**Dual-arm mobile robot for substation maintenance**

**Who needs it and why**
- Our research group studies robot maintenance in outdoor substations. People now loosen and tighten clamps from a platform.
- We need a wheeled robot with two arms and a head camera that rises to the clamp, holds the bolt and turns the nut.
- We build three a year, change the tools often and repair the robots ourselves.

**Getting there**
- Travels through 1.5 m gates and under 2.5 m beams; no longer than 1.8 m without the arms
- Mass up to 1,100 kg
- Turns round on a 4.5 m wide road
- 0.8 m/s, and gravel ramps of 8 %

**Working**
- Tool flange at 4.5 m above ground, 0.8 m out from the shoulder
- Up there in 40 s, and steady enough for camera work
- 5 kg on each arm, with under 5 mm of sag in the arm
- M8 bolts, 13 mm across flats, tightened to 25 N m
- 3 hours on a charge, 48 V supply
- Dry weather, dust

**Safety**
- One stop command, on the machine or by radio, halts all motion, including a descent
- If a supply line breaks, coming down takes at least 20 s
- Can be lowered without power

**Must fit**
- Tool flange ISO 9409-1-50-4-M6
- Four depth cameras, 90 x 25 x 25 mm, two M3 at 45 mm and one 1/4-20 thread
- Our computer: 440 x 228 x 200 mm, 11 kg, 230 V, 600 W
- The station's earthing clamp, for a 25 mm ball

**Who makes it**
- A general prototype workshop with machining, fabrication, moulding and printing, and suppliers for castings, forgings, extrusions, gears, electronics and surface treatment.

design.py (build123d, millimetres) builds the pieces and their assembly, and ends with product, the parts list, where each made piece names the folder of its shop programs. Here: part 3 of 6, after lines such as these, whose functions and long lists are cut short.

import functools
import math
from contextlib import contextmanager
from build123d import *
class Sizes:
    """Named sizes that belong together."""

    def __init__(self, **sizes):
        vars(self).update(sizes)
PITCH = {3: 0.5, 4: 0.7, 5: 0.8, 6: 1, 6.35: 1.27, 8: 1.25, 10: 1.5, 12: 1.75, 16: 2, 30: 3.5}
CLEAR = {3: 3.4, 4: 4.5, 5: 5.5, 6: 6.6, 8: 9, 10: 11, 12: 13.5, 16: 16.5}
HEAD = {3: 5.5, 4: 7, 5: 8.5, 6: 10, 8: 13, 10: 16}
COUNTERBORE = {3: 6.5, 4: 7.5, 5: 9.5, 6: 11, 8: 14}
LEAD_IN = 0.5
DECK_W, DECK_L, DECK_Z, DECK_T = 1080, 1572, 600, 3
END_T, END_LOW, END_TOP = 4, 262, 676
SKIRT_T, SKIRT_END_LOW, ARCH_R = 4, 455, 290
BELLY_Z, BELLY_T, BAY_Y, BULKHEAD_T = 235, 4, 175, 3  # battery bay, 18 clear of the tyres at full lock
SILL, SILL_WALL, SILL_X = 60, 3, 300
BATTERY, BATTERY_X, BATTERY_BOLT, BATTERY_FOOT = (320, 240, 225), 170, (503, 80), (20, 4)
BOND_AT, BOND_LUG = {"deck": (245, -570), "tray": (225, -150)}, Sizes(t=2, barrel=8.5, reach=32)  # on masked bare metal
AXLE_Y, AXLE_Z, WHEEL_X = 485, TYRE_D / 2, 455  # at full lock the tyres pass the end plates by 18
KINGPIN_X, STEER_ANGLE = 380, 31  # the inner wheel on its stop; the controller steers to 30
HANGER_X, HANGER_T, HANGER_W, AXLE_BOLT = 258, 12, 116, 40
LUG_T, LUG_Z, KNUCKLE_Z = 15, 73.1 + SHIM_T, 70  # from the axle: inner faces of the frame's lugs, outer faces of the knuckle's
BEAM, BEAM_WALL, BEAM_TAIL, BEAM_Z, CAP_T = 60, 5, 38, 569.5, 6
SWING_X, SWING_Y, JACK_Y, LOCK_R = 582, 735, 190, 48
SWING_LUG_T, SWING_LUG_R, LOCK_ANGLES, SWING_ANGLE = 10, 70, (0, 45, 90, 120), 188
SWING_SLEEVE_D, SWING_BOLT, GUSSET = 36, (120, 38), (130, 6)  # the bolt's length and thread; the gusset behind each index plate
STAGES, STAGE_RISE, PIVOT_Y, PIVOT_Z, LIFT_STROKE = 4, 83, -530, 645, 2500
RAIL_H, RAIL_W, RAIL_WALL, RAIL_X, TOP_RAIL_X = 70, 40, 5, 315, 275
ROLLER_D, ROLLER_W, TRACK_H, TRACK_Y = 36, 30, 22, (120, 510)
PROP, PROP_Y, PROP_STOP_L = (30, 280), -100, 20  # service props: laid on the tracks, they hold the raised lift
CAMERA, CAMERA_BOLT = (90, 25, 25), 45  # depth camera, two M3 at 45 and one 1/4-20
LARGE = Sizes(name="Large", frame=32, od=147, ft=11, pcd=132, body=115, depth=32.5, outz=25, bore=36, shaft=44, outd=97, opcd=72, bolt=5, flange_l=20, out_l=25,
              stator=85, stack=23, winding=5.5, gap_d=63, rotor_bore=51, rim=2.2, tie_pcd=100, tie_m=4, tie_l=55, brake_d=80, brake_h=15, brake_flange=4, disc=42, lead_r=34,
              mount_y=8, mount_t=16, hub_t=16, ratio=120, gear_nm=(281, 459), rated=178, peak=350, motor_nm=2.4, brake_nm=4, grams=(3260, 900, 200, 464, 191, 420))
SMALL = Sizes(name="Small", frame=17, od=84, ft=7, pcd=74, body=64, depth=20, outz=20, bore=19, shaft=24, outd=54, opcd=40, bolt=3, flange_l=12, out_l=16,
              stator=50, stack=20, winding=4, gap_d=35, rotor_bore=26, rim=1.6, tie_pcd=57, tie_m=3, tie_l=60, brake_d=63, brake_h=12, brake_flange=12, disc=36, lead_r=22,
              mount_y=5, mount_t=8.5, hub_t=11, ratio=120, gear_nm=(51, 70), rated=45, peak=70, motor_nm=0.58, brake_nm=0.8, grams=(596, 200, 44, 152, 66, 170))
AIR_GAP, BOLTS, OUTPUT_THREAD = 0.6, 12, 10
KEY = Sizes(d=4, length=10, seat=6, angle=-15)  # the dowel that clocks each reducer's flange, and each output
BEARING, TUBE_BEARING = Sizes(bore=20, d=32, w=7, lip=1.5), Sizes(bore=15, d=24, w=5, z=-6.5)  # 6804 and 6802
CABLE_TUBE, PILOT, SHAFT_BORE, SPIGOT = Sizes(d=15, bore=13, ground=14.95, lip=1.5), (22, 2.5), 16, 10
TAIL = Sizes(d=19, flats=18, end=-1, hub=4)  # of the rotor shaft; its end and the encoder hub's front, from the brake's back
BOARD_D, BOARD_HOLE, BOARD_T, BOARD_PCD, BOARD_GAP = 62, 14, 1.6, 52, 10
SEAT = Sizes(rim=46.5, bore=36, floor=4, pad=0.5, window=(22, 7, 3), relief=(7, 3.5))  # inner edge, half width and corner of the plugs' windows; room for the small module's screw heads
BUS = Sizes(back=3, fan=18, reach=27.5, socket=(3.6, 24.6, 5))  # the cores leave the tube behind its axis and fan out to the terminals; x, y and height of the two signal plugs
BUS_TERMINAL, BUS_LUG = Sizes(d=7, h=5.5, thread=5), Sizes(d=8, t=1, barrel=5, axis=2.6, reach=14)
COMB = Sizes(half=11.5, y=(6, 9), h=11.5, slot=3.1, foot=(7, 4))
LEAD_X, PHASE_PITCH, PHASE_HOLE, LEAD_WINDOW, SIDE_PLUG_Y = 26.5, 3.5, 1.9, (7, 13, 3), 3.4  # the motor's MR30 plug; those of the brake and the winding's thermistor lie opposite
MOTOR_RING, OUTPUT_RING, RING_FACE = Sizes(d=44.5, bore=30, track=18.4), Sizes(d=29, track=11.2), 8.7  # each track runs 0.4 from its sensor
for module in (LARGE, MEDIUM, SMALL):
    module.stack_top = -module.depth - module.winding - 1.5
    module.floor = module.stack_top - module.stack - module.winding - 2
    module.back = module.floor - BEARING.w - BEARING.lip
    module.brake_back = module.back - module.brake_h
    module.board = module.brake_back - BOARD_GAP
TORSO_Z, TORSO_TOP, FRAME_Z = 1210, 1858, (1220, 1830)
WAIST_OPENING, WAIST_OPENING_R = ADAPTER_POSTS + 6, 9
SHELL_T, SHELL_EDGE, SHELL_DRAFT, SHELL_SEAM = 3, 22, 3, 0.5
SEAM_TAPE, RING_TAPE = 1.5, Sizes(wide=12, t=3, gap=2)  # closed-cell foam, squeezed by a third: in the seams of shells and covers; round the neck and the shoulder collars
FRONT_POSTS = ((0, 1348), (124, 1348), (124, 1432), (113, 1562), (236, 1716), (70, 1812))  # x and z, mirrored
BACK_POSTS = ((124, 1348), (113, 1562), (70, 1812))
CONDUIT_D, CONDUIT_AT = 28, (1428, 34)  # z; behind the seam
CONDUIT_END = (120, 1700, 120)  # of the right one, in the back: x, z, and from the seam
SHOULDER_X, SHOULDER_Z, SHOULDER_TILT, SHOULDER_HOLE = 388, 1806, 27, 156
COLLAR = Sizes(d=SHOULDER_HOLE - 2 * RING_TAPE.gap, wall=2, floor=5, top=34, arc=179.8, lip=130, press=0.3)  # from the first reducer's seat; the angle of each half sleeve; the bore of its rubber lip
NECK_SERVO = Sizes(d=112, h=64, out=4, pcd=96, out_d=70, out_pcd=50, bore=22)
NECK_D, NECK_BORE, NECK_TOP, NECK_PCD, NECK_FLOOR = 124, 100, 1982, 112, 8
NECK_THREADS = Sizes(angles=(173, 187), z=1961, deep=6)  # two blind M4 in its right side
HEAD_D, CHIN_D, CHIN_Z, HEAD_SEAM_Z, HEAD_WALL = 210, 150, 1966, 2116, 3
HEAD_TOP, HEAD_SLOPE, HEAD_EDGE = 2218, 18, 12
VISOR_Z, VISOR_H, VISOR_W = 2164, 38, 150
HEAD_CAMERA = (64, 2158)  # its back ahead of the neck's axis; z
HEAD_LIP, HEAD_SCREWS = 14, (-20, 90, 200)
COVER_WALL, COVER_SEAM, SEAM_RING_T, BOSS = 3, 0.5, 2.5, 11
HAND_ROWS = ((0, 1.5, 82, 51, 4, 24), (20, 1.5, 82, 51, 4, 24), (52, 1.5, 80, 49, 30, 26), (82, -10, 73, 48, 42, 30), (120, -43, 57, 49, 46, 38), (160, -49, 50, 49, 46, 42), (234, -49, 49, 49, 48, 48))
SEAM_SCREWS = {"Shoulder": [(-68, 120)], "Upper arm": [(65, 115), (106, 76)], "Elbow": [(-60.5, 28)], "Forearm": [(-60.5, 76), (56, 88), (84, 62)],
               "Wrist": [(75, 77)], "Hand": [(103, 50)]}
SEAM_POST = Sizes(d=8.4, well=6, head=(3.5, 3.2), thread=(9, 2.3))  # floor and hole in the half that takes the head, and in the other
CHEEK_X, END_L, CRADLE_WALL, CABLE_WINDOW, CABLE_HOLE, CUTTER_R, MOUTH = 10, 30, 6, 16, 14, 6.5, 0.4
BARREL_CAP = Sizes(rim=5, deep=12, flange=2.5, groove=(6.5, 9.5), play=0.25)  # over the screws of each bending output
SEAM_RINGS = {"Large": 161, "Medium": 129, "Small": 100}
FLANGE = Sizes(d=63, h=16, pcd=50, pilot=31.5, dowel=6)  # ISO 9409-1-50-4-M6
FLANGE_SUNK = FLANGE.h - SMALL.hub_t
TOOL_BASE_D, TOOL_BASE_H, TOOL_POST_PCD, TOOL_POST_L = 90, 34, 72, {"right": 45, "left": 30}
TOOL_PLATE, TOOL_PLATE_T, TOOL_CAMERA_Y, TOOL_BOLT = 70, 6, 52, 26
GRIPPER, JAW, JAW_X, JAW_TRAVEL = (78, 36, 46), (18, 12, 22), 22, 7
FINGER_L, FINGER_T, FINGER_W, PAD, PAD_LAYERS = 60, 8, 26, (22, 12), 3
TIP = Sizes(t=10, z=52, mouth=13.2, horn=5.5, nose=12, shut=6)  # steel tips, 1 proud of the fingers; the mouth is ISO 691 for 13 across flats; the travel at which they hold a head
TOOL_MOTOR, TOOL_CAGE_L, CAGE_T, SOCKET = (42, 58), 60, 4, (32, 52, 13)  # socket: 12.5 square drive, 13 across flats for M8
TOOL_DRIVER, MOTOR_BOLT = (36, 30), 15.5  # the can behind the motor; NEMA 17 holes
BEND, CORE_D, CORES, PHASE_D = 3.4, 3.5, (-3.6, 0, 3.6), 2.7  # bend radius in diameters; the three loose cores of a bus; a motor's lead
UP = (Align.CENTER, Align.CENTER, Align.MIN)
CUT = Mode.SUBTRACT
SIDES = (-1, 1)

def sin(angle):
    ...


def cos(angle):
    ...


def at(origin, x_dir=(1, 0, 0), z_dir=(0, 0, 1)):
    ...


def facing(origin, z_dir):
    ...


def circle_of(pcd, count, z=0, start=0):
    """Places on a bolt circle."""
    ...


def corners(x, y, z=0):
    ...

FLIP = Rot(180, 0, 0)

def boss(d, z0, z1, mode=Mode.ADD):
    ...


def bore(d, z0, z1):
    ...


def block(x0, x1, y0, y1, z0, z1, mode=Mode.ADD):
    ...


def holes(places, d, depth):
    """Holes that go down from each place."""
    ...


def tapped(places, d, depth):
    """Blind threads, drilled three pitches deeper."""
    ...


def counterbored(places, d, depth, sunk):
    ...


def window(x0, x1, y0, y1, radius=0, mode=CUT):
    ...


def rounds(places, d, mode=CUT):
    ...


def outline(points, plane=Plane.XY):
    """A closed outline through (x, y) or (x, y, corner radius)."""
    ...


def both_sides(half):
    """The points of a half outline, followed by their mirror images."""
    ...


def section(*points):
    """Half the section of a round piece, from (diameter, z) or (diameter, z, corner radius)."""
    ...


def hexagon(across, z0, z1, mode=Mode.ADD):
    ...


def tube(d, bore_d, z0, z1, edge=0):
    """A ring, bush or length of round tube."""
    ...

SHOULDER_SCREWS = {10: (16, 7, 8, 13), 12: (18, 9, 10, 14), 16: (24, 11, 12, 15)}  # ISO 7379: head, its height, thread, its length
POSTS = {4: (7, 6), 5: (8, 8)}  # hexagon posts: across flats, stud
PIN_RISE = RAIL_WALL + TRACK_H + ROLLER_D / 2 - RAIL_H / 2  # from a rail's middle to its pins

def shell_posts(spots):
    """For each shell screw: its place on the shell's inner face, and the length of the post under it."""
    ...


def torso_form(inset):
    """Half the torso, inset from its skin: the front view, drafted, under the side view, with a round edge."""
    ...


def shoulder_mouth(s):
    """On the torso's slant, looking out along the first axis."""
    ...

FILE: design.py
def torso_shell(spots):
    with BuildPart() as shell:
        add(torso_form(0))
        add(torso_form(SHELL_T), mode=CUT)
        block(-400, 400, 1100, 2000, -1, SHELL_SEAM, CUT)
        with BuildSketch(Plane.XZ.offset(-TORSO_Z - 15)):
            RectangleRounded(WAIST_OPENING, WAIST_OPENING, WAIST_OPENING_R)
        extrude(amount=25, mode=CUT)
        holes([facing((0, TORSO_TOP + 10, 0), (0, 1, 0))], NECK_SERVO.d + 2 * RING_TAPE.gap, 25)
        holes([shoulder_mouth(s) * Pos(0, 0, 12) for s in SIDES], SHOULDER_HOLE, 26)
        holes([place * Pos(0, 0, SHELL_T + 1) for place, _ in shell_posts(spots)], CLEAR[4], SHELL_T + 2)
    return shell.part


@functools.cache
def make_chest_shell():
    return torso_shell(FRONT_POSTS)


CONDUIT_HOLES = [facing((s * 170, *CONDUIT_AT), (s, 0, 0)) for s in SIDES] + [Pos(*CONDUIT_END)]


def make_back_shell():
    with BuildPart() as shell:
        add(torso_shell(BACK_POSTS))
        holes(CONDUIT_HOLES, CONDUIT_D + 2, 25)
    return shell.part


def seam_faces(half, level):
    """The rim of a shell or cover, moved to the underside of its tape."""
    return [Pos(0, 0, -level - SEAM_TAPE / 2) * face for face in half.faces().filter_by(Plane.XY) if abs(face.center().Z - level) < 0.01]


def make_torso_tape():
    rim = seam_faces(make_chest_shell(), SHELL_SEAM)
    with BuildPart() as tape:
        extrude(rim, amount=SEAM_TAPE, dir=(0, 0, 1))
    return tape.part


def make_ring_tape(d):
    return tube(d + 2 * RING_TAPE.t, d + 0.05, -RING_TAPE.wide, 0)


COLLAR_FLOOR = LARGE.outz + COLLAR.press - SEAM_RING_T


def make_shoulder_collar():
    """Bonded on the first reducer, it closes the torso round the shoulder; the cover's end turns on the rubber lip on its face."""
    return tube(COLLAR.d - 2 * COLLAR.wall - 0.4, LARGE.body + 0.4, COLLAR_FLOOR - COLLAR.floor, COLLAR_FLOOR, LEAD_IN)


def make_collar_sleeve():
    """Two such rolled strips are bonded round the collar once the shoulder's covers are on; they reach out to the shells' opening."""
    c, low = COLLAR, COLLAR_FLOOR - COLLAR.floor
    with BuildPart() as half:
        revolve(section((c.d - 2 * c.wall, low), (c.d, low), (c.d, c.top), (c.d - 2 * c.wall, c.top)), Axis.Z, c.arc)
    return half.part


def make_shoulder_lip():
    return tube(COLLAR.d - 2 * COLLAR.wall - 0.5, COLLAR.lip, 0, SEAM_RING_T)


# ================================================================ neck and head
def make_neck_servo():
    n = NECK_SERVO
    with BuildPart() as case:
        boss(n.d, 0, n.h)
        with Locations((0, 0, 31)), PolarLocations(n.d / 2, 24):
            Box(7, 6, n.h - 35, align=UP, mode=CUT)  # cooling ribs, above the shell
        bore(n.out_d + 0.6, n.h - 14, n.h)
        bore(n.bore, 0, n.h)
        holes([p * FLIP for p in circle_of(n.pcd, 4, 0, 45)], 5, 10)
    return case.part


def make_neck_output():
    n = NECK_SERVO
    with BuildPart() as disc:
        boss(n.out_d, n.h - 13.7, n.h + n.out)
        bore(n.bore, 0, n.h + n.out)
        holes(circle_of(n.out_pcd, 4, n.h + n.out), 5, 10)
    return disc.part


NECK_Z = FRAME_Z[1] + NECK_SERVO.h + NECK_SERVO.out


def neck_threads():
    return [facing((NECK_D / 2 * cos(a), NECK_D / 2 * sin(a), NECK_THREADS.z), (cos(a), sin(a), 0)) for a in NECK_THREADS.angles]


def make_neck():
    with BuildPart() as neck:
        revolve(section((NECK_SERVO.bore, NECK_Z), (NECK_D - 2, NECK_Z), (NECK_D, NECK_Z + 1), (NECK_D, NECK_TOP - 1), (NECK_D - 2, NECK_TOP), (NECK_BORE, NECK_TOP),
                        (NECK_BORE, NECK_Z + NECK_FLOOR), (NECK_SERVO.bore, NECK_Z + NECK_FLOOR)), Axis.Z)
        holes(circle_of(NECK_SERVO.out_pcd, 4, NECK_Z + NECK_FLOOR), CLEAR[5], NECK_FLOOR)
        tapped(circle_of(NECK_PCD, 4, NECK_TOP, 45), 4, 10)
        tapped(neck_threads(), 4, NECK_THREADS.deep)
    return neck.part


def head_screws():
    return [facing((HEAD_D / 2 * cos(a), HEAD_D / 2 * sin(a), HEAD_SEAM_Z + HEAD_LIP / 2), (cos(a), sin(a), 0)) for a in HEAD_SCREWS]


def make_chin():
    w, lip, cheek = HEAD_WALL, HEAD_D - 2 * HEAD_WALL - 0.6, HEAD_SEAM_Z - 42
    ahead, camera_z = HEAD_CAMERA
    with BuildPart() as chin:
        revolve(section((CHIN_D, CHIN_Z), (CHIN_D + 6, CHIN_Z + 22, 60), (HEAD_D, cheek, 160), (HEAD_D, HEAD_SEAM_Z), (lip, HEAD_SEAM_Z), (lip, HEAD_SEAM_Z + HEAD_LIP), (lip - 12, HEAD_SEAM_Z + HEAD_LIP),
                        (lip - 12, HEAD_SEAM_Z), (HEAD_D - 2 * w, HEAD_SEAM_Z - 8), (HEAD_D - 2 * w, cheek + 0.5, 157), (CHIN_D + 0.5, CHIN_Z + 24), (CHIN_D + 0.5, NECK_TOP + 4), (60, NECK_TOP + 4), (60, NECK_TOP),
                        (CHIN_D - 2 * w, NECK_TOP), (CHIN_D - 2 * w, CHIN_Z)), Axis.Z)
        block(-30, 30, -ahead, 6 - ahead, NECK_TOP + 2, camera_z + 7)  # carries the camera
        extrude(outline([(6 - ahead, NECK_TOP + 2), (-32, NECK_TOP + 2), (6 - ahead, camera_z - 20)], Plane.YZ), amount=2, both=True)
        holes([facing((s * CAMERA_BOLT / 2, -ahead, camera_z), (0, -1, 0)) for s in SIDES], CLEAR[3], 6)
        holes(circle_of(NECK_PCD, 4, NECK_TOP + 4, 45), CLEAR[4], 4)
        holes(head_screws(), 2.3, 12)
    return chin.part


def crown_form(inset):
    with BuildPart() as form:
        boss(HEAD_D - 2 * inset, HEAD_SEAM_Z + 0.5 - inset, HEAD_TOP + 40)
        split(bisect_by=Plane((0, 0, HEAD_TOP - inset), z_dir=(0, sin(HEAD_SLOPE), cos(HEAD_SLOPE))), keep=Keep.BOTTOM)
        fillet(form.faces().filter_by(GeomType.PLANE).sort_by(Axis.Z)[-1].edges(), HEAD_EDGE - inset)
    return form.part


def make_crown():
    with BuildPart() as crown:
        add(crown_form(0))
        add(crown_form(HEAD_WALL), mode=CUT)
        with BuildSketch(Plane.XZ), Locations((0, VISOR_Z)):
            SlotOverall(VISOR_W, VISOR_H)
        extrude(amount=HEAD_D, mode=CUT)
        holes(head_screws(), 3.2, 6)
    return crown.part


# ================================================================ tools: z runs out along the last axis
def flange_bolts(z):
    """The output's bolts, but for the two in line with the dowel."""
    return [p for p in circle_of(SMALL.opcd, BOLTS, z) if abs(p.position.X) > 1]


def make_tool_flange():
    m, f, c = SMALL, FLANGE, LEAD_IN
    with BuildPart() as flange:
        revolve(section((PILOT[0] + 2 * c, 0), (f.d - 2 * c, 0), (f.d, c), (f.d, f.h - c), (f.d - 2 * c, f.h), (f.pilot, f.h), (f.pilot, f.h - 4), (CABLE_HOLE, f.h - 4),
                        (CABLE_HOLE, 3), (PILOT[0], 3), (PILOT[0], c)), Axis.Z)
        counterbored(flange_bolts(f.h), m.bolt, f.h, FLANGE_SUNK)
        holes(circle_of(f.pcd, 4, f.h, 45), 6, f.h)
        holes([Pos(0, f.pcd / 2, f.h)], f.dowel, f.h)
        key_holes(output_key_seat(m, Pos(0, 0, -m.outz)))
    return flange.part


def tool_posts(z):
    return circle_of(TOOL_POST_PCD, 4, z, 45)


def make_tool_base():
    f, d, h = FLANGE, TOOL_BASE_D, TOOL_BASE_H
    with BuildPart() as base:
        revolve(section((CABLE_HOLE, -3), (f.pilot - 1.04, -3), (f.pilot - 0.04, -2.5), (f.pilot - 0.04, 0), (d - 12, 0), (d - 10, 1), (d - 10, 8), (d - 2, 8), (d, 9), (d, h - 1), (d - 2, h), (CABLE_HOLE, h)), Axis.Z)
        counterbored(circle_of(f.pcd, 4, h, 45), 6, h, h - 14)
        holes([Pos(0, f.pcd / 2, h)], f.dowel + 0.1, h)
        tapped(tool_posts(h), 5, 10)
    return base.part


def make_tool_plate():
    with BuildPart() as plate:
        with BuildSketch():
            window(-TOOL_PLATE / 2, TOOL_PLATE / 2, -TOOL_PLATE / 2, TOOL_CAMERA_Y + 13, 8, Mode.ADD)
            rounds(tool_posts(0), CLEAR[5])
            rounds([(0, 0)], TOOL_DRIVER[0] + 1)
            rounds(corners(MOTOR_BOLT, MOTOR_BOLT), CLEAR[3])
            rounds([(s * TOOL_BOLT, 0) for s in SIDES], CLEAR[4])
            rounds([(s * CAMERA_BOLT / 2, TOOL_CAMERA_Y) for s in SIDES], CLEAR[3])
        extrude(amount=TOOL_PLATE_T)
    return plate.part


def make_cage_plate():
    with BuildPart() as plate:
        with BuildSketch():
            RectangleRounded(TOOL_PLATE, TOOL_PLATE, 8)
            rounds(tool_posts(0), CLEAR[5])
            rounds([(0, 0)], 26)
        extrude(amount=CAGE_T)
    return plate.part


GRIPPER_BOLTS = [Pos(s * TOOL_BOLT, 0) * FLIP for s in SIDES]
MOTOR_BOLTS = [p * FLIP for p in corners(MOTOR_BOLT, MOTOR_BOLT)]


def make_tool_motor():
    side, high = TOOL_MOTOR
    with BuildPart() as motor:
        block(-side / 2, side / 2, -side / 2, side / 2, 0, high)
        chamfer(motor.edges().filter_by(Axis.Z), 5)
        boss(TOOL_DRIVER[0], 0, -TOOL_DRIVER[1])
        bore(20.2, high - 15, high)
        holes(MOTOR_BOLTS, 3, 6)
    return motor.part


SOCKET_Z = TOOL_CAGE_L + CAGE_T + 7


def make_tool_spindle():
    with BuildPart() as spindle:
        boss(20, TOOL_MOTOR[1] - 14.8, SOCKET_Z)
        block(-6.25, 6.25, -6.25, 6.25, SOCKET_Z, SOCKET_Z + 15)
    return spindle.part


def make_socket():
    d, length, across_flats = SOCKET
    with BuildPart() as socket:
        revolve(section((0, 0), (d - 6, 0), (d - 2, 2), (d - 2, 24), (d - 6, 26), (d - 6, 30), (d, 32), (d, length, 2), (0, length)), Axis.Z)
        block(-6.25, 6.25, -6.25, 6.25, 0, 17, CUT)
        hexagon(across_flats + 0.2, 30, length, CUT)
        with Locations((0, 0, length - LEAD_IN)):
            Cone(across_flats / 2, across_flats / 2 + 1.2, LEAD_IN, align=UP, mode=CUT)  # the lead-in leaves 4.8 of an M8 head's 5.3 in the hexagon
    return socket.part


def make_gripper():
    length, width, high = GRIPPER
    with BuildPart() as case:
        block(-length / 2, length / 2, -width / 2, width / 2, 0, high)
        chamfer(case.edges().filter_by(Axis.Z), 2)
        for s in SIDES:  # T-slots, one for each jaw
            ends = (s * (JAW_X - JAW[0] / 2 - JAW_TRAVEL), s * (JAW_X + JAW[0] / 2 + JAW_TRAVEL))
            block(*ends, -JAW[1] / 2 - 0.05, JAW[1] / 2 + 0.05, high - 8.05, high, CUT)
            block(*ends, -JAW[1] / 2 - 3.05, JAW[1] / 2 + 3.05, high - 8.05, high - 3.95, CUT)
        holes(GRIPPER_BOLTS, 4, 8)
    return case.part


def finger_bolts():
    return [(s * 7, 7) for s in SIDES]


def make_gripper_jaw():
    """z = 0 is the gripper's top face."""
    length, width, high = JAW
    with BuildPart() as jaw:
        block(-length / 2, length / 2, -width / 2, width / 2, -8, 1)
        block(-length / 2, length / 2, -width / 2 - 3, width / 2 + 3, -8, -4)
        block(-length / 2, length / 2, -FINGER_W / 2, FINGER_W / 2, 1, high - 7)
        holes([facing((length / 2, y, z + 1), (1, 0, 0)) for y, z in finger_bolts()], 4, 9)
    return jaw.part


def tip_bolts():
    return [(y, TIP.z + TIP.t / 2 - 1) for y, _ in finger_bolts()]


def make_finger():
    with BuildPart() as finger:
        with BuildSketch():
            add(outline(both_sides([(FINGER_W / 2, 0, 2), (FINGER_W / 2, FINGER_L, 4)])))
            rounds(finger_bolts() + tip_bolts(), CLEAR[4])
        extrude(amount=FINGER_T)
    return finger.part


TIP_REACH = JAW_X + JAW[0] / 2 - TIP.shut  # from a finger to the axis of the bolt that it holds
TIP_THREADS = [facing((0, y, TIP.t / 2), (1, 0, 0)) for y, _ in tip_bolts()]


def finger_tip(*half):
    with BuildPart() as tip:
        extrude(Rot(0, 0, 90) * outline(both_sides([(FINGER_W / 2, 0), *half])), amount=TIP.t, dir=(0, 0, 1))
        tapped(TIP_THREADS, 4, 10)
    return tip.part

def make_spanner_tip():
    """Its mouth takes two whole flats of a bolt's head, so that 25 N m doesn't spread the fingers: 3.3 kN on each horn, 370 MPa."""
    flat = TIP.mouth / 2 / cos(30)
    return finger_tip((FINGER_W / 2, TIP_REACH + TIP.horn, 4), (TIP.mouth / 2, TIP_REACH + TIP.horn, 1), (TIP.mouth / 2, TIP_REACH - flat / 2, 1), (0, TIP_REACH - flat, 1))


def make_keeper_tip():
    """Its nose keeps the head in the spanner's mouth."""
    end = TIP_REACH - SOCKET[2] / 2 / cos(30)
    return finger_tip((FINGER_W / 2, end - 3, 2), (TIP.nose / 2, end, 2))


def make_finger_pad():
    """Three lie on each finger, under its tip; their vee takes round work."""
    deep, high = PAD
    with BuildPart() as pad:
        extrude(outline([(0, -12), (0, 12), (-deep, 12, 2), (-deep, 7), (4 - deep, 0), (-deep, -7), (-deep, -12, 2)]), amount=high, dir=(0, 0, 1))
    return pad.part


# ================================================================ joint modules
# The reducers are the short build that is sold for joint modules, with the gearing, flange, output and bolt circles of frames 32, 25 and 17:
# the input has a ground bore for the motor's shaft, and the back a pilot and three tapped holes for the motor's housing
def tie_places(m, z):
    return circle_of(m.tie_pcd, 3, z, 30)


def board_bolts(z):
    return circle_of(BOARD_PCD, 3, z, 90)


def key_place(pcd, z=0):
    """Between two bolts. A joint's zero is where its two dowels stand as in the straight arm; the board stores it when the module is tested."""
    return circle_of(pcd, 1, z, KEY.angle)[0]


def key_seat(m, seat):
    return [seat * key_place(m.pcd)]


def output_key_seat(m, output):
    return [output * key_place(m.opcd, m.outz) * FLIP]


def key_holes(places):
    holes(places, KEY.d, KEY.seat + 0.5)


def lead_window(m):
    """A way through housing and brake: one for the motor's three leads and their plug, one opposite for the thermistor's and the brake's."""
    deep, wide, corner = LEAD_WINDOW
    with BuildSketch() as way_through:
        window(min(m.lead_r, LEAD_X) - deep / 2, max(m.lead_r, LEAD_X) + deep / 2, -wide / 2, wide / 2, corner, Mode.ADD)
    return way_through.sketch


def make_reducer_housing(m):
    with BuildPart() as case:
        boss(m.body, -m.depth, m.outz - 1)
        boss(m.od, 0, m.ft)
        holes(circle_of(m.pcd, BOLTS, m.ft), CLEAR[m.bolt], m.ft)
        holes([key_place(m.pcd, m.ft)], KEY.d + 0.03, m.ft)
        bore(m.outd + 0.9, 2, m.outz)  # the output turns in here, on its crossed rollers
        bore(m.shaft + 0.9, -m.depth, 2)
        bore(m.stator + 2.4, -m.depth, 2 - m.depth)  # centres the motor housing
        holes([p * FLIP for p in tie_places(m, -m.depth)], m.tie_m, 10)
    return case.part


def make_reducer_output(m):
    with BuildPart() as disc:
        boss(m.outd, 2.3, m.outz)
        boss(PILOT[0] - 0.02, m.outz, m.outz + PILOT[1])
        holes(circle_of(m.opcd, BOLTS, m.outz), m.bolt, OUTPUT_THREAD)
        holes([key_place(m.opcd, m.outz)], KEY.d + 0.03, KEY.seat)
        bore(m.shaft + 0.9, 2.3, m.outz - 8)
        bore(CABLE_TUBE.d, 0, tube_ends(m)[1])
        bore(CABLE_TUBE.bore, 0, m.outz + PILOT[1])
    return disc.part


def make_reducer_input(m):
    return tube(m.shaft, m.bore, -m.depth - 2, m.outz - 8.5)


def make_stator(m):
    low = m.stack_top - m.stack
    with BuildPart() as stator:
        boss(m.stator - 2 * m.rim, low - m.winding, m.stack_top + m.winding)  # potted windings
        bore(m.gap_d + 2.6, low - m.winding, m.stack_top + m.winding)
        boss(m.stator, low, m.stack_top)
        bore(m.gap_d, low, m.stack_top)
    return stator.part


def make_rotor(m):
    return tube(m.gap_d - 2 * AIR_GAP, m.rotor_bore, m.stack_top - m.stack - 2, m.stack_top + 2)


def make_motor_housing(m):
    """A cup: the stator is bonded against its shoulder, the rotor shaft's bearing in its floor."""
    outer, seat, room, c = m.body - 1, m.stator + 0.05, m.stator - 2 * m.rim + 1.6, LEAD_IN
    top, shoulder, lip, pocket = 1.5 - m.depth, m.stack_top - m.stack, m.back + BEARING.lip, BEARING.d + 0.03
    with BuildPart() as cup:
        revolve(section((28, m.back), (outer - 2 * c, m.back), (outer, m.back + c), (outer, -m.depth - c), (outer - 2 * c, -m.depth), (m.stator + 2.37, -m.depth),
                        (m.stator + 2.37, top - 0.3), (m.stator + 1.77, top), (seat + 0.6, top), (seat, top - 0.3), (seat, shoulder), (room, shoulder), (room, m.floor),
                        (pocket + 2 * c, m.floor), (pocket, m.floor - c), (pocket, lip), (28, lip)), Axis.Z)
        holes(tie_places(m, -m.depth), CLEAR[m.tie_m], -m.depth - m.back)
        for angle in (0, 180):
            extrude(Pos(0, 0, m.back) * Rot(0, 0, angle) * lead_window(m), amount=m.floor - m.back + c, mode=CUT)
    return cup.part


JOURNAL_D = BEARING.bore + 0.012


def spigot_d(m):
    return m.bore + (0.04 if m.bore > 25 else 0.03)


def tail_flats(across, z0, z1, mode):
    for s in SIDES:
        block(s * across / 2, s * BEARING.bore / 2, -6, 6, z0, z1, mode)


def make_rotor_shaft(m):
    """Its ground spigot is pressed into the reducer's input, the bearing on its ground journal (m5); two flats on its tail drive the brake's disc."""
    face, end, journal, tail, c = -m.depth - 2, m.brake_back + TAIL.end, JOURNAL_D, TAIL.d - 0.04, 0.4
    spigot, seat, rotor_end, step_z = spigot_d(m), m.rotor_bore - 0.03, m.stack_top - m.stack - 2, m.floor - BEARING.w
    hollow = [(m.bore - 7, face + SPIGOT), (m.bore - 7, rotor_end + 4), (SHAFT_BORE, rotor_end + 4)] if m.bore > 25 else [(SHAFT_BORE, face + SPIGOT)]
    with BuildPart() as shaft:
        revolve(section((SHAFT_BORE, end), (tail - 2 * c, end), (tail, end + c), (tail, step_z), (journal, step_z + 1), (journal, m.floor), (23, m.floor), (23, rotor_end),
                        (seat - 2 * c, rotor_end), (seat, rotor_end + c),
                        (seat, m.stack_top + 2), (m.rotor_bore + 3, m.stack_top + 2), (m.rotor_bore + 3, face), (spigot, face), (spigot, face + SPIGOT - c),
                        (spigot - 2 * c, face + SPIGOT), *hollow), Axis.Z)
        tail_flats(TAIL.flats - 0.04, end, m.back, CUT)
    return shaft.part


def make_bearing_inner_ring():
    return tube(23.8, BEARING.bore, 0, BEARING.w)


def make_bearing_outer_ring():
    return tube(BEARING.d, 24.4, 0, BEARING.w)


def make_tube_bearing_inner_ring():
    return tube(17.6, TUBE_BEARING.bore, 0, TUBE_BEARING.w)


def make_tube_bearing_outer_ring():
    return tube(TUBE_BEARING.d, 18.2, 0, TUBE_BEARING.w)


def make_brake(m):
    with BuildPart() as brake:
        boss(m.body - 1, m.back, m.back - m.brake_flange)
        boss(m.brake_d, m.back, m.brake_back)
        bore(27, m.back, m.brake_back)
        bore(m.disc + 1, m.back - 2, m.back - 5.6)  # between pressure plate and armature
        holes(tie_places(m, m.back), CLEAR[m.tie_m], m.brake_h)
        for angle in (0, 180):
            extrude(Pos(0, 0, m.brake_back) * Rot(0, 0, angle) * lead_window(m), amount=m.brake_h, mode=CUT)
        holes([p * FLIP for p in board_bolts(m.brake_back)], 3, 6.5)
    return brake.part


def make_brake_disc(m):
    """Its hub lies between the bearing's inner ring and the encoder hub."""
    with BuildPart() as disc:
        boss(23.5, m.floor - BEARING.w, m.brake_back + TAIL.hub)
        boss(m.disc, m.back - 2.3, m.back - 5.3)
        bore(TAIL.d, m.floor, m.brake_back)
        tail_flats(TAIL.flats, m.back - 0.5, m.brake_back + TAIL.hub, Mode.ADD)
    return disc.part


def make_encoder_hub():
    """z = 0 is the brake's back. It carries the motor's ring, and the bearing that centres the cable tube."""
    b, c, seat, pilot = TUBE_BEARING, 0.3, TUBE_BEARING.d + 0.03, MOTOR_RING.bore - 0.04
    with BuildPart() as hub:
        revolve(section((TAIL.d, TAIL.hub), (25, TAIL.hub), (25, -0.5), (34, -0.5), (34, -3), (pilot, -3), (pilot, b.z + c), (pilot - 2 * c, b.z), (seat + 2 * c, b.z), (seat, b.z + c),
                        (seat, b.z + b.w), (21.5, b.z + b.w), (21.5, TAIL.end), (TAIL.d, TAIL.end)), Axis.Z)
    return hub.part


def make_motor_encoder_ring():
    """z = 0 is the brake's back; the magnetic tracks look at the board."""
    r, z = MOTOR_RING, TUBE_BEARING.z
    with BuildPart() as ring:
        revolve(section((r.bore, -3), (34, -3), (34, z + 0.5), (r.d, z + 0.5), (r.d, -RING_FACE), (r.bore + 1, -RING_FACE), (r.bore + 1, z), (r.bore, z)), Axis.Z)
    return ring.part


def make_output_encoder_ring():
    """Its collar stops on the tube bearing's inner ring."""
    with BuildPart() as ring:
        boss(17.5, TUBE_BEARING.z, -RING_FACE)
        boss(OUTPUT_RING.d, TUBE_BEARING.z - 0.5, -RING_FACE)
        bore(CABLE_TUBE.d, 0, -RING_FACE)
    return ring.part


def tube_ends(m):
    return m.brake_back - RING_FACE, m.outz + PILOT[1] - CABLE_TUBE.lip


def make_cable_tube(m):
    """Bonded against a lip in the output and borne at its far end: it guards the cores and brings the output's angle to the board. Its mouths are tumbled round."""
    return tube(CABLE_TUBE.ground, CABLE_TUBE.bore, *tube_ends(m))


def phase_pins():
    return [(LEAD_X, k * PHASE_PITCH) for k in (1, 0, -1)]


def board_holes(z):
    return circle_of(BOARD_PCD, 3, z, -90)


SEAT_H = BOARD_GAP - SEAT.pad
SEAT_RELIEFS = [FLIP * p for p in tie_places(SMALL, 0)]


def seat_window(s):
    inner, half, corner = SEAT.window
    with BuildSketch() as opening:
        window(s * inner, s * (BOARD_D / 2 + 2 * corner), -half, half, corner, Mode.ADD)
    return opening.sketch


def make_board_seat():
    """z = 0 lies on the brake's back. It carries the board, takes its heat to the module's case, and stands round the encoder rings."""
    d, c = BOARD_D, 0.3
    with BuildPart() as seat:
        revolve(section((SEAT.bore, 0), (d - 2 * c, 0), (d, c), (d, SEAT_H - c), (d - 2 * c, SEAT_H), (SEAT.rim, SEAT_H), (SEAT.rim, SEAT.floor), (SEAT.bore, SEAT.floor)), Axis.Z)
        for s in SIDES:
            extrude(seat_window(s), amount=SEAT_H, mode=CUT)
        holes(board_holes(SEAT_H), CLEAR[3], SEAT_H)
        holes(SEAT_RELIEFS, *SEAT.relief)
    return seat.part


def make_thermal_pad():
    """Two lie on each seat. Glass-reinforced insulating silicone of 3 W/m K"""
    with BuildPart() as pad:
        with BuildSketch():
            Circle(BOARD_D / 2)
            Circle(SEAT.rim / 2, mode=CUT)
            window(-BOARD_D, BOARD_D, -BOARD_D, SEAT.window[1])
            rounds(circle_of(BOARD_PCD, 6, 0, 30)[:3], CLEAR[3])
        extrude(amount=SEAT.pad)
    return pad.part


def board_face(m):
    """The board's upper side, in the board's own directions."""
    return Pos(0, 0, m.board - BOARD_T) * FLIP


def lane(u, along=0, z=0):
    """On the way of the core u from the cable tube's mouth across the board."""
    return Pos(u, -BUS.back, z) * Rot(0, 0, 90 - BUS.fan * u / CORES[-1]) * Pos(along, 0, 0)


LUG_FACE = BUS_TERMINAL.h + BUS_LUG.t  # here the two lugs of a terminal lie back to back, so that the arm's current passes from lug to lug
CORE_LEVELS = (LUG_FACE - BUS_LUG.axis, LUG_FACE + BUS_LUG.axis)  # of the cores that go through the tube, and of those that come in


def make_bus_terminal():
    t = BUS_TERMINAL
    with BuildPart() as post:
        boss(t.d, 0, t.h)
        bore(3, t.h, t.h - t.thread)
    return post.part


def make_bus_lug():
    """z = 0 is its flat back."""
    g = BUS_LUG
    with BuildPart() as lug:
        boss(g.d, 0, g.t)
        block(-g.reach / 2 - 1, 0, -2, 2, 0, g.t)
        with Locations(facing((0, 0, g.axis), (-1, 0, 0))):
            boss(g.barrel, g.reach / 2, g.reach)
        bore(3.2, 0, g.t)
    return lug.part


def make_cable_comb():
    """All six cores snap into it, so that the joint's twist ends here and not at the terminals; two of the board's screws hold it."""
    c, feet = COMB, board_holes(0)[1:]
    (near, far), (foot_d, foot_h), (x, y, _) = c.y, c.foot, feet[0].position
    with BuildPart() as comb:
        block(-c.half, c.half, near, far, 0, c.h)
        extrude(outline(both_sides([(c.half, near), (x, y - 2.5), (x, y + 2), (c.half, far)])), amount=foot_h, dir=(0, 0, 1))
        with Locations(*feet):
            boss(foot_d, 0, foot_h)
            bore(CLEAR[3], 0, foot_h)
        for u in CORES:
            with Locations(lane(u)):
                block(0, BUS.reach - BUS_LUG.reach, -c.slot / 2, c.slot / 2, CORE_LEVELS[0], c.h, CUT)
            holes([lane(u, 0, z) * Rot(0, -90, 0) for z in CORE_LEVELS], CORE_D, BUS.reach - BUS_LUG.reach)
    return comb.part


def make_drive_board():
    with BuildPart() as board:
        boss(BOARD_D, 0, BOARD_T)
        bore(BOARD_HOLE, 0, BOARD_T)
        holes(board_holes(BOARD_T), 3.2, BOARD_T)
        holes([Pos(x, y, BOARD_T) for x, y in phase_pins()], PHASE_HOLE, BOARD_T)
    return board.part


def make_seam_ring(m):
    """A dust guard in the gap between two links' covers; the reducer has its own seals."""
    return tube(SEAM_RINGS[m.name], m.od + 0.1, 0, SEAM_RING_T)


# ================================================================ link brackets
def across_y(y):
    """Sketch plane across a link's bending axis: its x is the link's x."""
    return Plane((0, y, 0), (1, 0, 0), (0, 1, 0))


def bend_seat(link):
    """Where the bending drive sits in a carrier; its bus socket looks along the link."""
    return at((0, link.bend.mount_y, 0), (0, 0, -1), (0, -1, 0))


def roll_seat(link):
    """Where the rolling drive sits in a cradle."""
    return at((link.seat, 0, 0), (0, 0, 1), (1, 0, 0))


def bend_output(link):
    """The bending drive on which a cradle hangs."""
    return at((0, -link.bend.mount_y, 0), (1, 0, 0), (0, 1, 0))


def roll_output(link):
    """The rolling drive on which a carrier hangs."""
    return at((link.face + link.roll.outz, 0, 0), (0, 0, 1), (-1, 0, 0))


def carrier_sizes(link):
    m = link.bend
    return Sizes(low=m.mount_y, high=m.mount_y + m.mount_t, back=link.face - link.roll.hub_t, root=link.face - END_L)


def cradle_sizes(link):
    m, floor = link.bend, link.seat - link.room
    low = m.outz - m.mount_y
    return Sizes(low=low, high=low + m.hub_t, floor=floor, wall=floor - CRADLE_WALL, ring=link.seat - link.ring, heads=(m.opcd + HEAD[m.bolt]) / 2 + 1)


def cover_screws(link):
    """x, y and height of the bracket's edge at each cover screw."""
    if hasattr(link, "face"):
        c = carrier_sizes(link)
        y = (c.low + c.high) / 2
        return [(6, y, link.bend.od / 2), (CHEEK_X + 8, link.top - 7, link.bend.od / 2), (c.back - 13, y, link.half)]
    c = cradle_sizes(link)
    y = (c.low + c.high) / 2
    return [(6, y, link.half), (c.wall - 16, y, link.half), (link.seat - 14, 0, link.roll.od / 2)]


def cover_holes(link):
    return [facing((x, y, s * z), (0, 0, s)) for x, y, z in cover_screws(link) for s in SIDES]


def cover_threads(link):
    tapped(cover_holes(link), 3, 6)


def along_x(half):
    """An outline that is the same on both sides of x."""
    return outline([*half, *[(p[0], -p[1], *p[2:]) for p in half[::-1]]])


def round_ended(r, half):
    with BuildSketch() as plan:
        Circle(r)
        add(along_x([(0, r), *half]))
    return plan.sketch


def carrier_outline(link, end):
    r = link.bend.od / 2
    flat, step_in = round(0.6 * r), r - link.half
    return round_ended(r, [(flat, r, min(12, step_in)), (flat + step_in, link.half, CUTTER_R + 4), (end, link.half)])


def carrier_end(link):
    """The end wall and the cheeks' roots, seen from the rolling drive."""
    with BuildSketch() as end:
        Circle(link.half)
        add(outline(both_sides([(link.half, 0), (link.half, link.top, link.corner)])))
    return end.sketch


def cradle_outline(link):
    """Round the output, along the cheeks, and out across the back of the tube."""
    ring, out = cradle_sizes(link).ring, link.top + END_L
    return round_ended(link.half, [(ring, link.half, CUTTER_R + 4), (ring, out), (link.seat, out)])


def channel(link):
    """The hollow between the cheeks. In a cradle they close round the output's screws, and leave them free for a straight driver."""
    if hasattr(link, "face"):
        return along_x([(-5, link.hollow, CUTTER_R), (carrier_sizes(link).back, link.hollow, CUTTER_R)])
    return round_ended(link.hollow, [(cradle_sizes(link).wall, link.hollow, CUTTER_R)])


def cable_window(link):
    end, length = (carrier_sizes(link).back, 32) if hasattr(link, "face") else (cradle_sizes(link).wall, 42)
    with BuildSketch() as way_through:
        window(end - length, end, -CABLE_WINDOW / 2, CABLE_WINDOW / 2, CUTTER_R, Mode.ADD)
    return way_through.sketch


def lead_in(d):
    """Breaks the mouth of a bore at z = 0."""
    with Locations((0, 0, -MOUTH)):
        Cone(d / 2, d / 2 + MOUTH, MOUTH, align=UP, mode=CUT)


def carrier_bolts(link):
    """On the end wall's back: the output's bolts, but for the two behind the channel's floor."""
    c, m = carrier_sizes(link), link.roll
    return [p for p in (roll_output(link) * p for p in circle_of(m.opcd, BOLTS, m.outz + m.hub_t)) if not c.low < p.position.Y < c.high]


def flange_threads(link):
    """The places and the depth of the threads for the flange of the drive that a bracket holds."""
    if hasattr(link, "face"):
        return [bend_seat(link) * p for p in circle_of(link.bend.pcd, BOLTS)], link.bend.bolt, link.bend.mount_t + 2 * PITCH[link.bend.bolt]
    return [roll_seat(link) * p for p in circle_of(link.roll.pcd, BOLTS)], link.roll.bolt, 2 * link.roll.bolt


def bracket_keys(link):
    if hasattr(link, "face"):
        return key_seat(link.bend, bend_seat(link)) + output_key_seat(link.roll, roll_output(link))
    return key_seat(link.roll, roll_seat(link)) + output_key_seat(link.bend, bend_output(link))


def output_pilot(m, output):
    with Locations(output * Pos(0, 0, m.outz) * FLIP):
        bore(PILOT[0], 0, -PILOT[1] - 0.5)
        lead_in(PILOT[0])
        bore(CABLE_HOLE, 0, -m.hub_t)


def carrier(link):
    """A ring for the bending drive, and a channel from it to an end wall that bolts to the rolling output."""
    m, r, c = link.bend, link.roll, carrier_sizes(link)
    with BuildPart() as bracket:
        extrude(across_y(c.low) * carrier_outline(link, c.root), amount=link.top - c.low)
        extrude(at((c.root, 0, 0), (0, 0, -1), (1, 0, 0)) * carrier_end(link), amount=END_L)
        block(0, c.back, -m.od, c.low, -m.od, m.od, CUT)
        block(-m.od, CHEEK_X, c.high, m.od, -m.od, m.od, CUT)
        extrude(across_y(c.high) * channel(link), amount=link.top, mode=CUT)
        extrude(across_y(c.low) * cable_window(link), amount=m.mount_t, mode=CUT)
        with Locations(bend_seat(link)):
            bore(m.body + 0.03, 0, -link.top)
            lead_in(m.body + 0.03)
        tapped(*flange_threads(link))
        output_pilot(r, roll_output(link))
        holes(carrier_bolts(link), CLEAR[r.bolt], r.hub_t)
        key_holes(bracket_keys(link))
        cover_threads(link)
    return bracket.part


def cradle(link):
    """A deep trough that bolts to the bending output, and runs by a cone into a tube for the rolling drive."""
    m, r, c = link.bend, link.roll, cradle_sizes(link)
    start = -link.half - 1 - link.seat
    with BuildPart() as bracket:
        revolve(roll_seat(link) * section((0, start), (2 * link.top, start), (2 * link.top, -link.room), (r.od, -link.ring), (0, -link.ring)), Axis.X)
        extrude(across_y(c.low) * cradle_outline(link), amount=link.top, mode=Mode.INTERSECT)
        extrude(across_y(c.high) * channel(link), amount=link.top, mode=CUT)
        extrude(across_y(c.low) * cable_window(link), amount=m.hub_t, mode=CUT)
        with Locations(roll_seat(link)):
            boss(r.od, 0, -link.ring)
            bore(r.body + 0.03, 0, -link.room)
            lead_in(r.body + 0.03)
        tapped(*flange_threads(link))
        output_pilot(m, bend_output(link))
        holes([bend_output(link) * p for p in circle_of(m.opcd, BOLTS, m.outz + m.hub_t)], CLEAR[m.bolt], m.hub_t)
        key_holes(bracket_keys(link))
        cover_threads(link)
    return bracket.part


def make_bracket(link):
    return carrier(link) if hasattr(link, "face") else cradle(link)


# ================================================================ link covers
def row_at(rows, x):
    """The row at x, on curves that pass through the given rows and never overshoot them."""
    rates = [[(v - u) / (b[0] - a[0]) for u, v in zip(a, b)] for a, b in zip(rows, rows[1:])]
    slopes = [rates[0], *([2 * p * q / (p + q) if p * q > 0 else 0 for p, q in zip(a, b)] for a, b in zip(rates, rates[1:])), [1, 0, 0, 0, 0, 0]]
    k = max(i for i in range(len(rows) - 1) if i == 0 or rows[i][0] <= x)
    h = rows[k + 1][0] - rows[k][0]
    t = (x - rows[k][0]) / h
    return [(1 + 2 * t) * (1 - t) ** 2 * a + t * (1 - t) ** 2 * h * p + t * t * (3 - 2 * t) * b + t * t * (t - 1) * h * q for a, b, p, q in zip(rows[k], rows[k + 1], slopes[k], slopes[k + 1])]


def arch(rows, x, wall):
    """Half the outline at x, wall inside the skin: up the inner face, over the top, down the outer face."""
    _, y0, y1, h, inner, outer = row_at(rows, x)
    before, after = row_at(rows, max(x - 4, 0)), row_at(rows, min(x + 4, rows[-1][0]))
    w0, w1 = (wall * math.hypot(1, (after[i] - before[i]) / 8) if x else wall for i in (1, 2))
    gap = min(0, y1 - y0 - inner - outer - 1.5) / 2
    y0, y1, h, inner, outer = y0 + w0, y1 - w1, h - wall, inner + gap - w0, outer + gap - w1
    inner, outer, k = min(inner, h - 0.5), min(outer, h - 0.5), 1 - cos(45)
    p = [Vector(x, y, z) for y, z in ((y0, 0), (y0, h - inner), (y0 + k * inner, h - k * inner), (y0 + inner, h), (y1 - outer, h), (y1 - k * outer, h - k * outer), (y1, h - outer), (y1, 0))]
    return [Edge.make_line(*p[:2]), Edge.make_three_point_arc(*p[1:4]), Edge.make_line(*p[3:5]), Edge.make_three_point_arc(*p[4:7]), Edge.make_line(*p[6:])]


def cover_section(rows, x, skin, wall=None):
    """The section from skin to wall deep; without wall, all that lies inside skin."""
    outside = arch(rows, x, skin)
    if wall is None:
        return Face(Wire([*outside, Edge.make_line(outside[-1] @ 1, outside[0] @ 0)]))
    inside = arch(rows, x, wall)
    return Face(Wire([*outside, Edge.make_line(outside[-1] @ 1, inside[-1] @ 1), *inside[::-1], Edge.make_line(inside[0] @ 0, outside[0] @ 0)]))


def cover_sections(rows, *depths):
    count = round(rows[-1][0] / 12)
    return [cover_section(rows, rows[-1][0] * k / count, *depths) for k in range(count + 1)]


def barrel_end(link):
    """On the outer end of a cradle's barrel, looking out."""
    return across_y(link.rows[0][2]).location


@functools.cache
def cover_core(link):
    """All that lies inside the middle of the wall: bosses and posts end on it."""
    with BuildPart() as core:
        loft(cover_sections(link.rows, COVER_WALL / 2))
        revolve(cover_section(link.rows, 0, COVER_WALL / 2), Axis.Y, -90)
    return core.part


@functools.cache
def cover_half(link):
    rows, screws, cap = link.rows, cover_screws(link), BARREL_CAP
    opening = 0 if hasattr(link, "face") else 2 * cradle_sizes(link).heads
    with BuildPart() as bosses:
        add(cover_core(link))
        with BuildPart(mode=Mode.INTERSECT):
            with Locations(*screws):
                boss(BOSS, 0, 60)
            if opening:
                with Locations(barrel_end(link)):
                    boss(opening + 2 * cap.rim, 0, -cap.deep)
    with BuildPart() as cover:
        loft(cover_sections(rows, 0, COVER_WALL))
        revolve(cover_section(rows, 0, 0, COVER_WALL), Axis.Y, -90)  # the barrel's round back
        add(bosses.part)
        with Locations(*screws):
            bore(CLEAR[3], 0, 3)
            bore(COUNTERBORE[3], 3, 70)
        with Locations(across_y(0).location):
            bore(link.bend.od + 4, 0, rows[0][1] + COVER_WALL + 2)  # round the reducer's flange
        if opening:
            with Locations(barrel_end(link)):
                bore(opening, 1, -cap.deep)
                bore(opening + 2 * cap.flange, -cap.groove[0], -cap.groove[1])
        block(-100, 300, -100, 200, -1, COVER_SEAM, CUT)
    return cover.part


def posted_half(link, floor, hole):
    spots = SEAM_SCREWS[link.name]
    with BuildPart() as seam_posts:
        add(cover_core(link))
        with BuildPart(mode=Mode.INTERSECT), Locations(*spots):
            boss(SEAM_POST.d, 0, link.rows[0][3])
        add(Pos(0, 0, COVER_SEAM - SEAM_TAPE / 2) * make_cover_tape(link), mode=CUT)
    with BuildPart() as cover:
        add(cover_half(link))
        add(seam_posts.part)
        with Locations(*spots):
            bore(hole, 0, floor)
            bore(SEAM_POST.well, floor, link.rows[0][3] + 1)
    return cover.part


def make_cover_a(link):
    return posted_half(link, *SEAM_POST.head)


def make_cover_b(link):
    half = posted_half(link, *SEAM_POST.thread)
    with BuildPart() as cover:
        add(half)
        mirror(about=Plane.XY, mode=Mode.REPLACE)
    return cover.part


def make_cover_tape(link):
    """Its lengths lie on the rim of one half, and the other half squeezes them."""
    rim = seam_faces(cover_half(link), COVER_SEAM)
    with BuildPart() as tape:
        extrude(rim, amount=SEAM_TAPE, dir=(0, 0, 1))
    return tape.part


def make_barrel_cap(link):
    """Its flange lies in a groove of both cover halves; z = 0 is the barrel's end."""
    cap, (near, far) = BARREL_CAP, BARREL_CAP.groove
    d, top, near, far = 2 * (cradle_sizes(link).heads - cap.play), -0.3, -near - cap.play, cap.play - far
    with BuildPart() as lid:
        revolve(section((0, top), (d, top, 1.2), (d, near), (d + 2 * cap.flange, near), (d + 2 * cap.flange, far), (d - 2 * COVER_WALL, far), (d - 2 * COVER_WALL, top - COVER_WALL), (0, top - COVER_WALL)), Axis.Z)
    return lid.part


def make_wrist_cap():
    """Closes the hand's covers round the last output; it is bonded on the reducer."""
    return tube(HAND_ROWS[-1][3] * 2 - 2 * COVER_WALL - 1, SMALL.body + 0.1, 0, SEAM_RING_T)


# ================================================================ putting it together
PLACES, BODIES, SCREWS = {}, {"chassis": []}, {}
JOINS, JOINTS, LOOPS, COUPLES, DRIVES, STOPS, TOOLS, CABLES = [], [], [], [], [], [], [], []
ORDER = [[]]
X, Y, Z = Vector(1, 0, 0), Vector(0, 1, 0), Vector(0, 0, 1)
HANDS = {-1: "right", 1: "left"}
ENDS = {-1: "front", 1: "rear"}


def numbers(vector):
    return [round(v, 6) + 0.0 for v in vector]


def point(place, x=0, y=0, z=0):
    return (place * Pos(x, y, z)).position


def way(place, x=0, y=0, z=0):
    return (point(place, x, y, z) - place.position).normalized()


def lying(x, y, x_dir, y_dir, z, thick):
    """The place of a flat piece that lies on z, whichever side up its x and y directions need."""
    up = Vector(x_dir).cross(Vector(y_dir))
    return at((x, y, z if up.Z > 0 else z + thick), x_dir, up)


def put(piece, place, body):
    PLACES.setdefault(piece, []).append(place)
    name = f"{piece}-{len(PLACES[piece])}"
    BODIES.setdefault(body, []).append(name)
    return name


def step(names, *moves, **words):
    """A step of assembly; the moves lead from the pieces' place outward."""
    if len(moves) == 1:
        words |= {"from": numbers(moves[0].normalized()), "travel": round(moves[0].length, 1)}
    elif moves:
        words["path"] = [numbers(move) for move in moves]
    ORDER[-1].append({"put": list(names), **words})


def fit(piece, place, body, *moves, **joins):
    """One piece in a step of its own; weld=, press= or glue= name what it is joined to."""
    name = put(piece, place, body)
    step([name], *moves)
    for kind, others in joins.items():
        JOINS.extend([name, other, kind] for other in ([others] if isinstance(others, str) else others))
    return name


@contextmanager
def aside(name, *moves):
    """A group that is built on the bench and then put in as one."""
    ORDER.append([])
    yield
    steps = ORDER.pop()
    ORDER[-1].append({"group": name, "steps": steps})
    step(["@" + name], *moves)


def fasten(piece, places, body, travel, *then):
    """Fasteners go in along their own z; those that point the same way share a step."""
    steps = {}
    for place in places:
        steps.setdefault(tuple(numbers(way(place, z=1))), []).append(put(piece, place, body))
    for direction, names in steps.items():
        step(names, Vector(direction) * travel, *then)
    return [name for names in steps.values() for name in names]


def screws(d, length, places, body, kind="Screw", clear=2, then=()):
    piece = f"{kind} M{d}x{length}"
    SCREWS[piece] = {"bought": f"{dict(Screw='ISO4762', Button='ISO7380', Grub='ISO4026')[kind]} M{d}x{length}", "finish": "blackened steel"}
    return fasten(piece, places, body, length + clear, *then)


def posts(d, length, stud, places, body):
    piece = f"Post M{d}x{length}"
    SCREWS[piece] = bought(f"hexagon standoff M{d} x {length}, male and female", "stainless steel", "steel", round(0.0065 * POSTS[d][0] ** 2 * length, 1),
                           threads([Pos()], d, stud, True) + threads([Pos(0, 0, length)], d, min(length - 1, 12)))
    return fasten(piece, places, body, stud + 2)


def lock_nuts(d, places, body, travel, *then):
    SCREWS[f"Lock nut M{d}"] = {"bought": f"ISO10511 M{d}"}
    return fasten(f"Lock nut M{d}", places, body, travel, *then)


def shoulder_screws(d, length, places, body):
    piece, (_, _, thread, thread_l) = f"Shoulder screw {d}x{length}", SHOULDER_SCREWS[d]
    SCREWS[piece] = bought(f"ISO 7379 socket shoulder bolt, shoulder {d} by {length}, thread M{thread}", "alloy steel", "blackened steel", round(0.015 * d * d * (length + 5)), threads([Pos()], thread, thread_l, True))
    return fasten(piece, places, body, length + thread_l + 2)


def joint(name, on, moves, where, axis, span=None, kind="hinge", **words):
    JOINTS.append({"name": name, "type": kind, "on": on, "moves": moves, "at": numbers(where), "axis": numbers(axis), **({"range": [round(v, 2) for v in span]} if span else {}), **words})


def loop(first, second, where, axis, **words):
    LOOPS.append({"between": [first, second], "at": numbers(where), "axis": numbers(axis), **words})


def drive(name, by, rated, peak, speed, brake=True):
    DRIVES.append({"joint": name, "by": by, "rated": rated, "peak": peak, "speed": speed, "brake": brake})


def copies(piece, shape):
    return [place * shape for place in PLACES[piece]]


def across(x, y=0, z=0):
    """For plates that stand along the robot: their x is y, their y is up."""
    return at((x, y, z), Y, X)


def upright(y):
    """For plates that stand across the robot: their y is up, their thickness runs forward from y."""
    return at((0, y, 0), X, -Y)


def low_side(s, inner, thick):
    """The smaller x of a plate that lies on side s, from inner outward."""
    return inner if s > 0 else -inner - thick


def weld_chassis():
    body, under = "chassis", DECK_Z - DECK_T
    deck = fit("Deck", Pos(0, 0, under), body)
    sills = {s: fit("Sill", at((s * SILL_X, 0, under - SILL / 2), Y, Z), body, -70 * Z, weld=deck) for s in SIDES}
    for s in SIDES:
        for e in SIDES:
            with aside(f"{ENDS[e]} {HANDS[s]} hanger", -s * 130 * X, -460 * Z):
                hanger = HANGERS[s, e] = fit("Axle hanger", across(low_side(s, HANGER_X, HANGER_T), e * AXLE_Y, AXLE_Z), body, weld=[sills[s], deck])
                for z in (AXLE_Z + LUG_Z, AXLE_Z - LUG_Z - LUG_T):
                    LUGS[s, e, z > AXLE_Z] = fit("Kingpin lug", at((s * KINGPIN_X, e * AXLE_Y, z), s * X, Z), body, s * 20 * X, weld=hanger)
    walls = [fit("Bulkhead", upright(y), body, -380 * Z, weld=deck) for y in (-BAY_Y, BAY_Y + BULKHEAD_T)]
    belly = fit("Belly plate", Pos(0, 0, BELLY_Z - BELLY_T), body, -20 * Z, weld=walls)
    for s in SIDES:
        fit("Battery keeper", upright(s * BATTERY_BOLT[1] + BELLY_T / 2), body, 10 * Z, 720 * X, weld=belly)
    skirts = {s: fit("Skirt", at((s * (DECK_W / 2 - SKIRT_T), 0, 0), s * Y, s * X), body, s * 20 * X, weld=[deck, belly]) for s in SIDES}
    for s in SIDES:
        with aside(f"{HANDS[s]} rail", 30 * Z):
            channel = fit(f"{HANDS[s].title()} rail", at((s * RAIL_X, 0, PIVOT_Z - PIN_RISE), s * Y, Z), body, weld=deck)
            fit("Track", at((s * (RAIL_X - RAIL_W + ROLLER_W / 2), 0, DECK_Z + RAIL_WALL), Y, Z), body, -s * 40 * X, weld=channel)
            BLOCKS[s, 0] = fit("Pivot block", across(low_side(s, RAIL_X - RAIL_W, ROLLER_W), PIVOT_Y, PIVOT_Z), body, -s * 40 * X, weld=channel)
            fit("Prop stop", across(s * (RAIL_X - RAIL_WALL - ROLLER_W / 2), TRACK_Y[1] + PROP_STOP_L / 2, PIVOT_Z - PIN_RISE), body, -s * 40 * X, weld=channel)
    ends = {e: fit(f"{ENDS[e].title()} plate", upright(e * DECK_L / 2 + END_T * (e > 0)), body, e * 20 * Y, weld=[deck, *skirts.values()]) for e in SIDES}
    level = BEAM_Z - BEAM / 2 - SWING_LUG_T
    for s in SIDES:
        for e in SIDES:
            fit("Corner gusset", lying(s * (DECK_W / 2 - SKIRT_T), e * DECK_L / 2, -e * Y, -s * X, level, GUSSET[1]), body, -320 * Z, weld=[skirts[s], ends[e]])
            INDEX[s, e] = fit("Index plate", lying(s * SWING_X, e * SWING_Y, -e * Y, s * X, level, SWING_LUG_T), body, s * 20 * X, weld=skirts[s])
            fit("Swing lug", lying(s * SWING_X, e * SWING_Y, -e * Y, s * X, DECK_Z, SWING_LUG_T), body, 20 * Z, weld=deck)


HANGERS, LUGS, BLOCKS, INDEX = {}, {}, {}, {}


def fit_bond_lug(place, panel, body, travel):
    fit("Bond lug", place, body, 10 * way(place, z=1))
    screws(8, 20, [place * Pos(0, 0, BOND_LUG.t)], body)
    lock_nuts(8, [place * Pos(0, 0, -panel) * FLIP], body, travel)
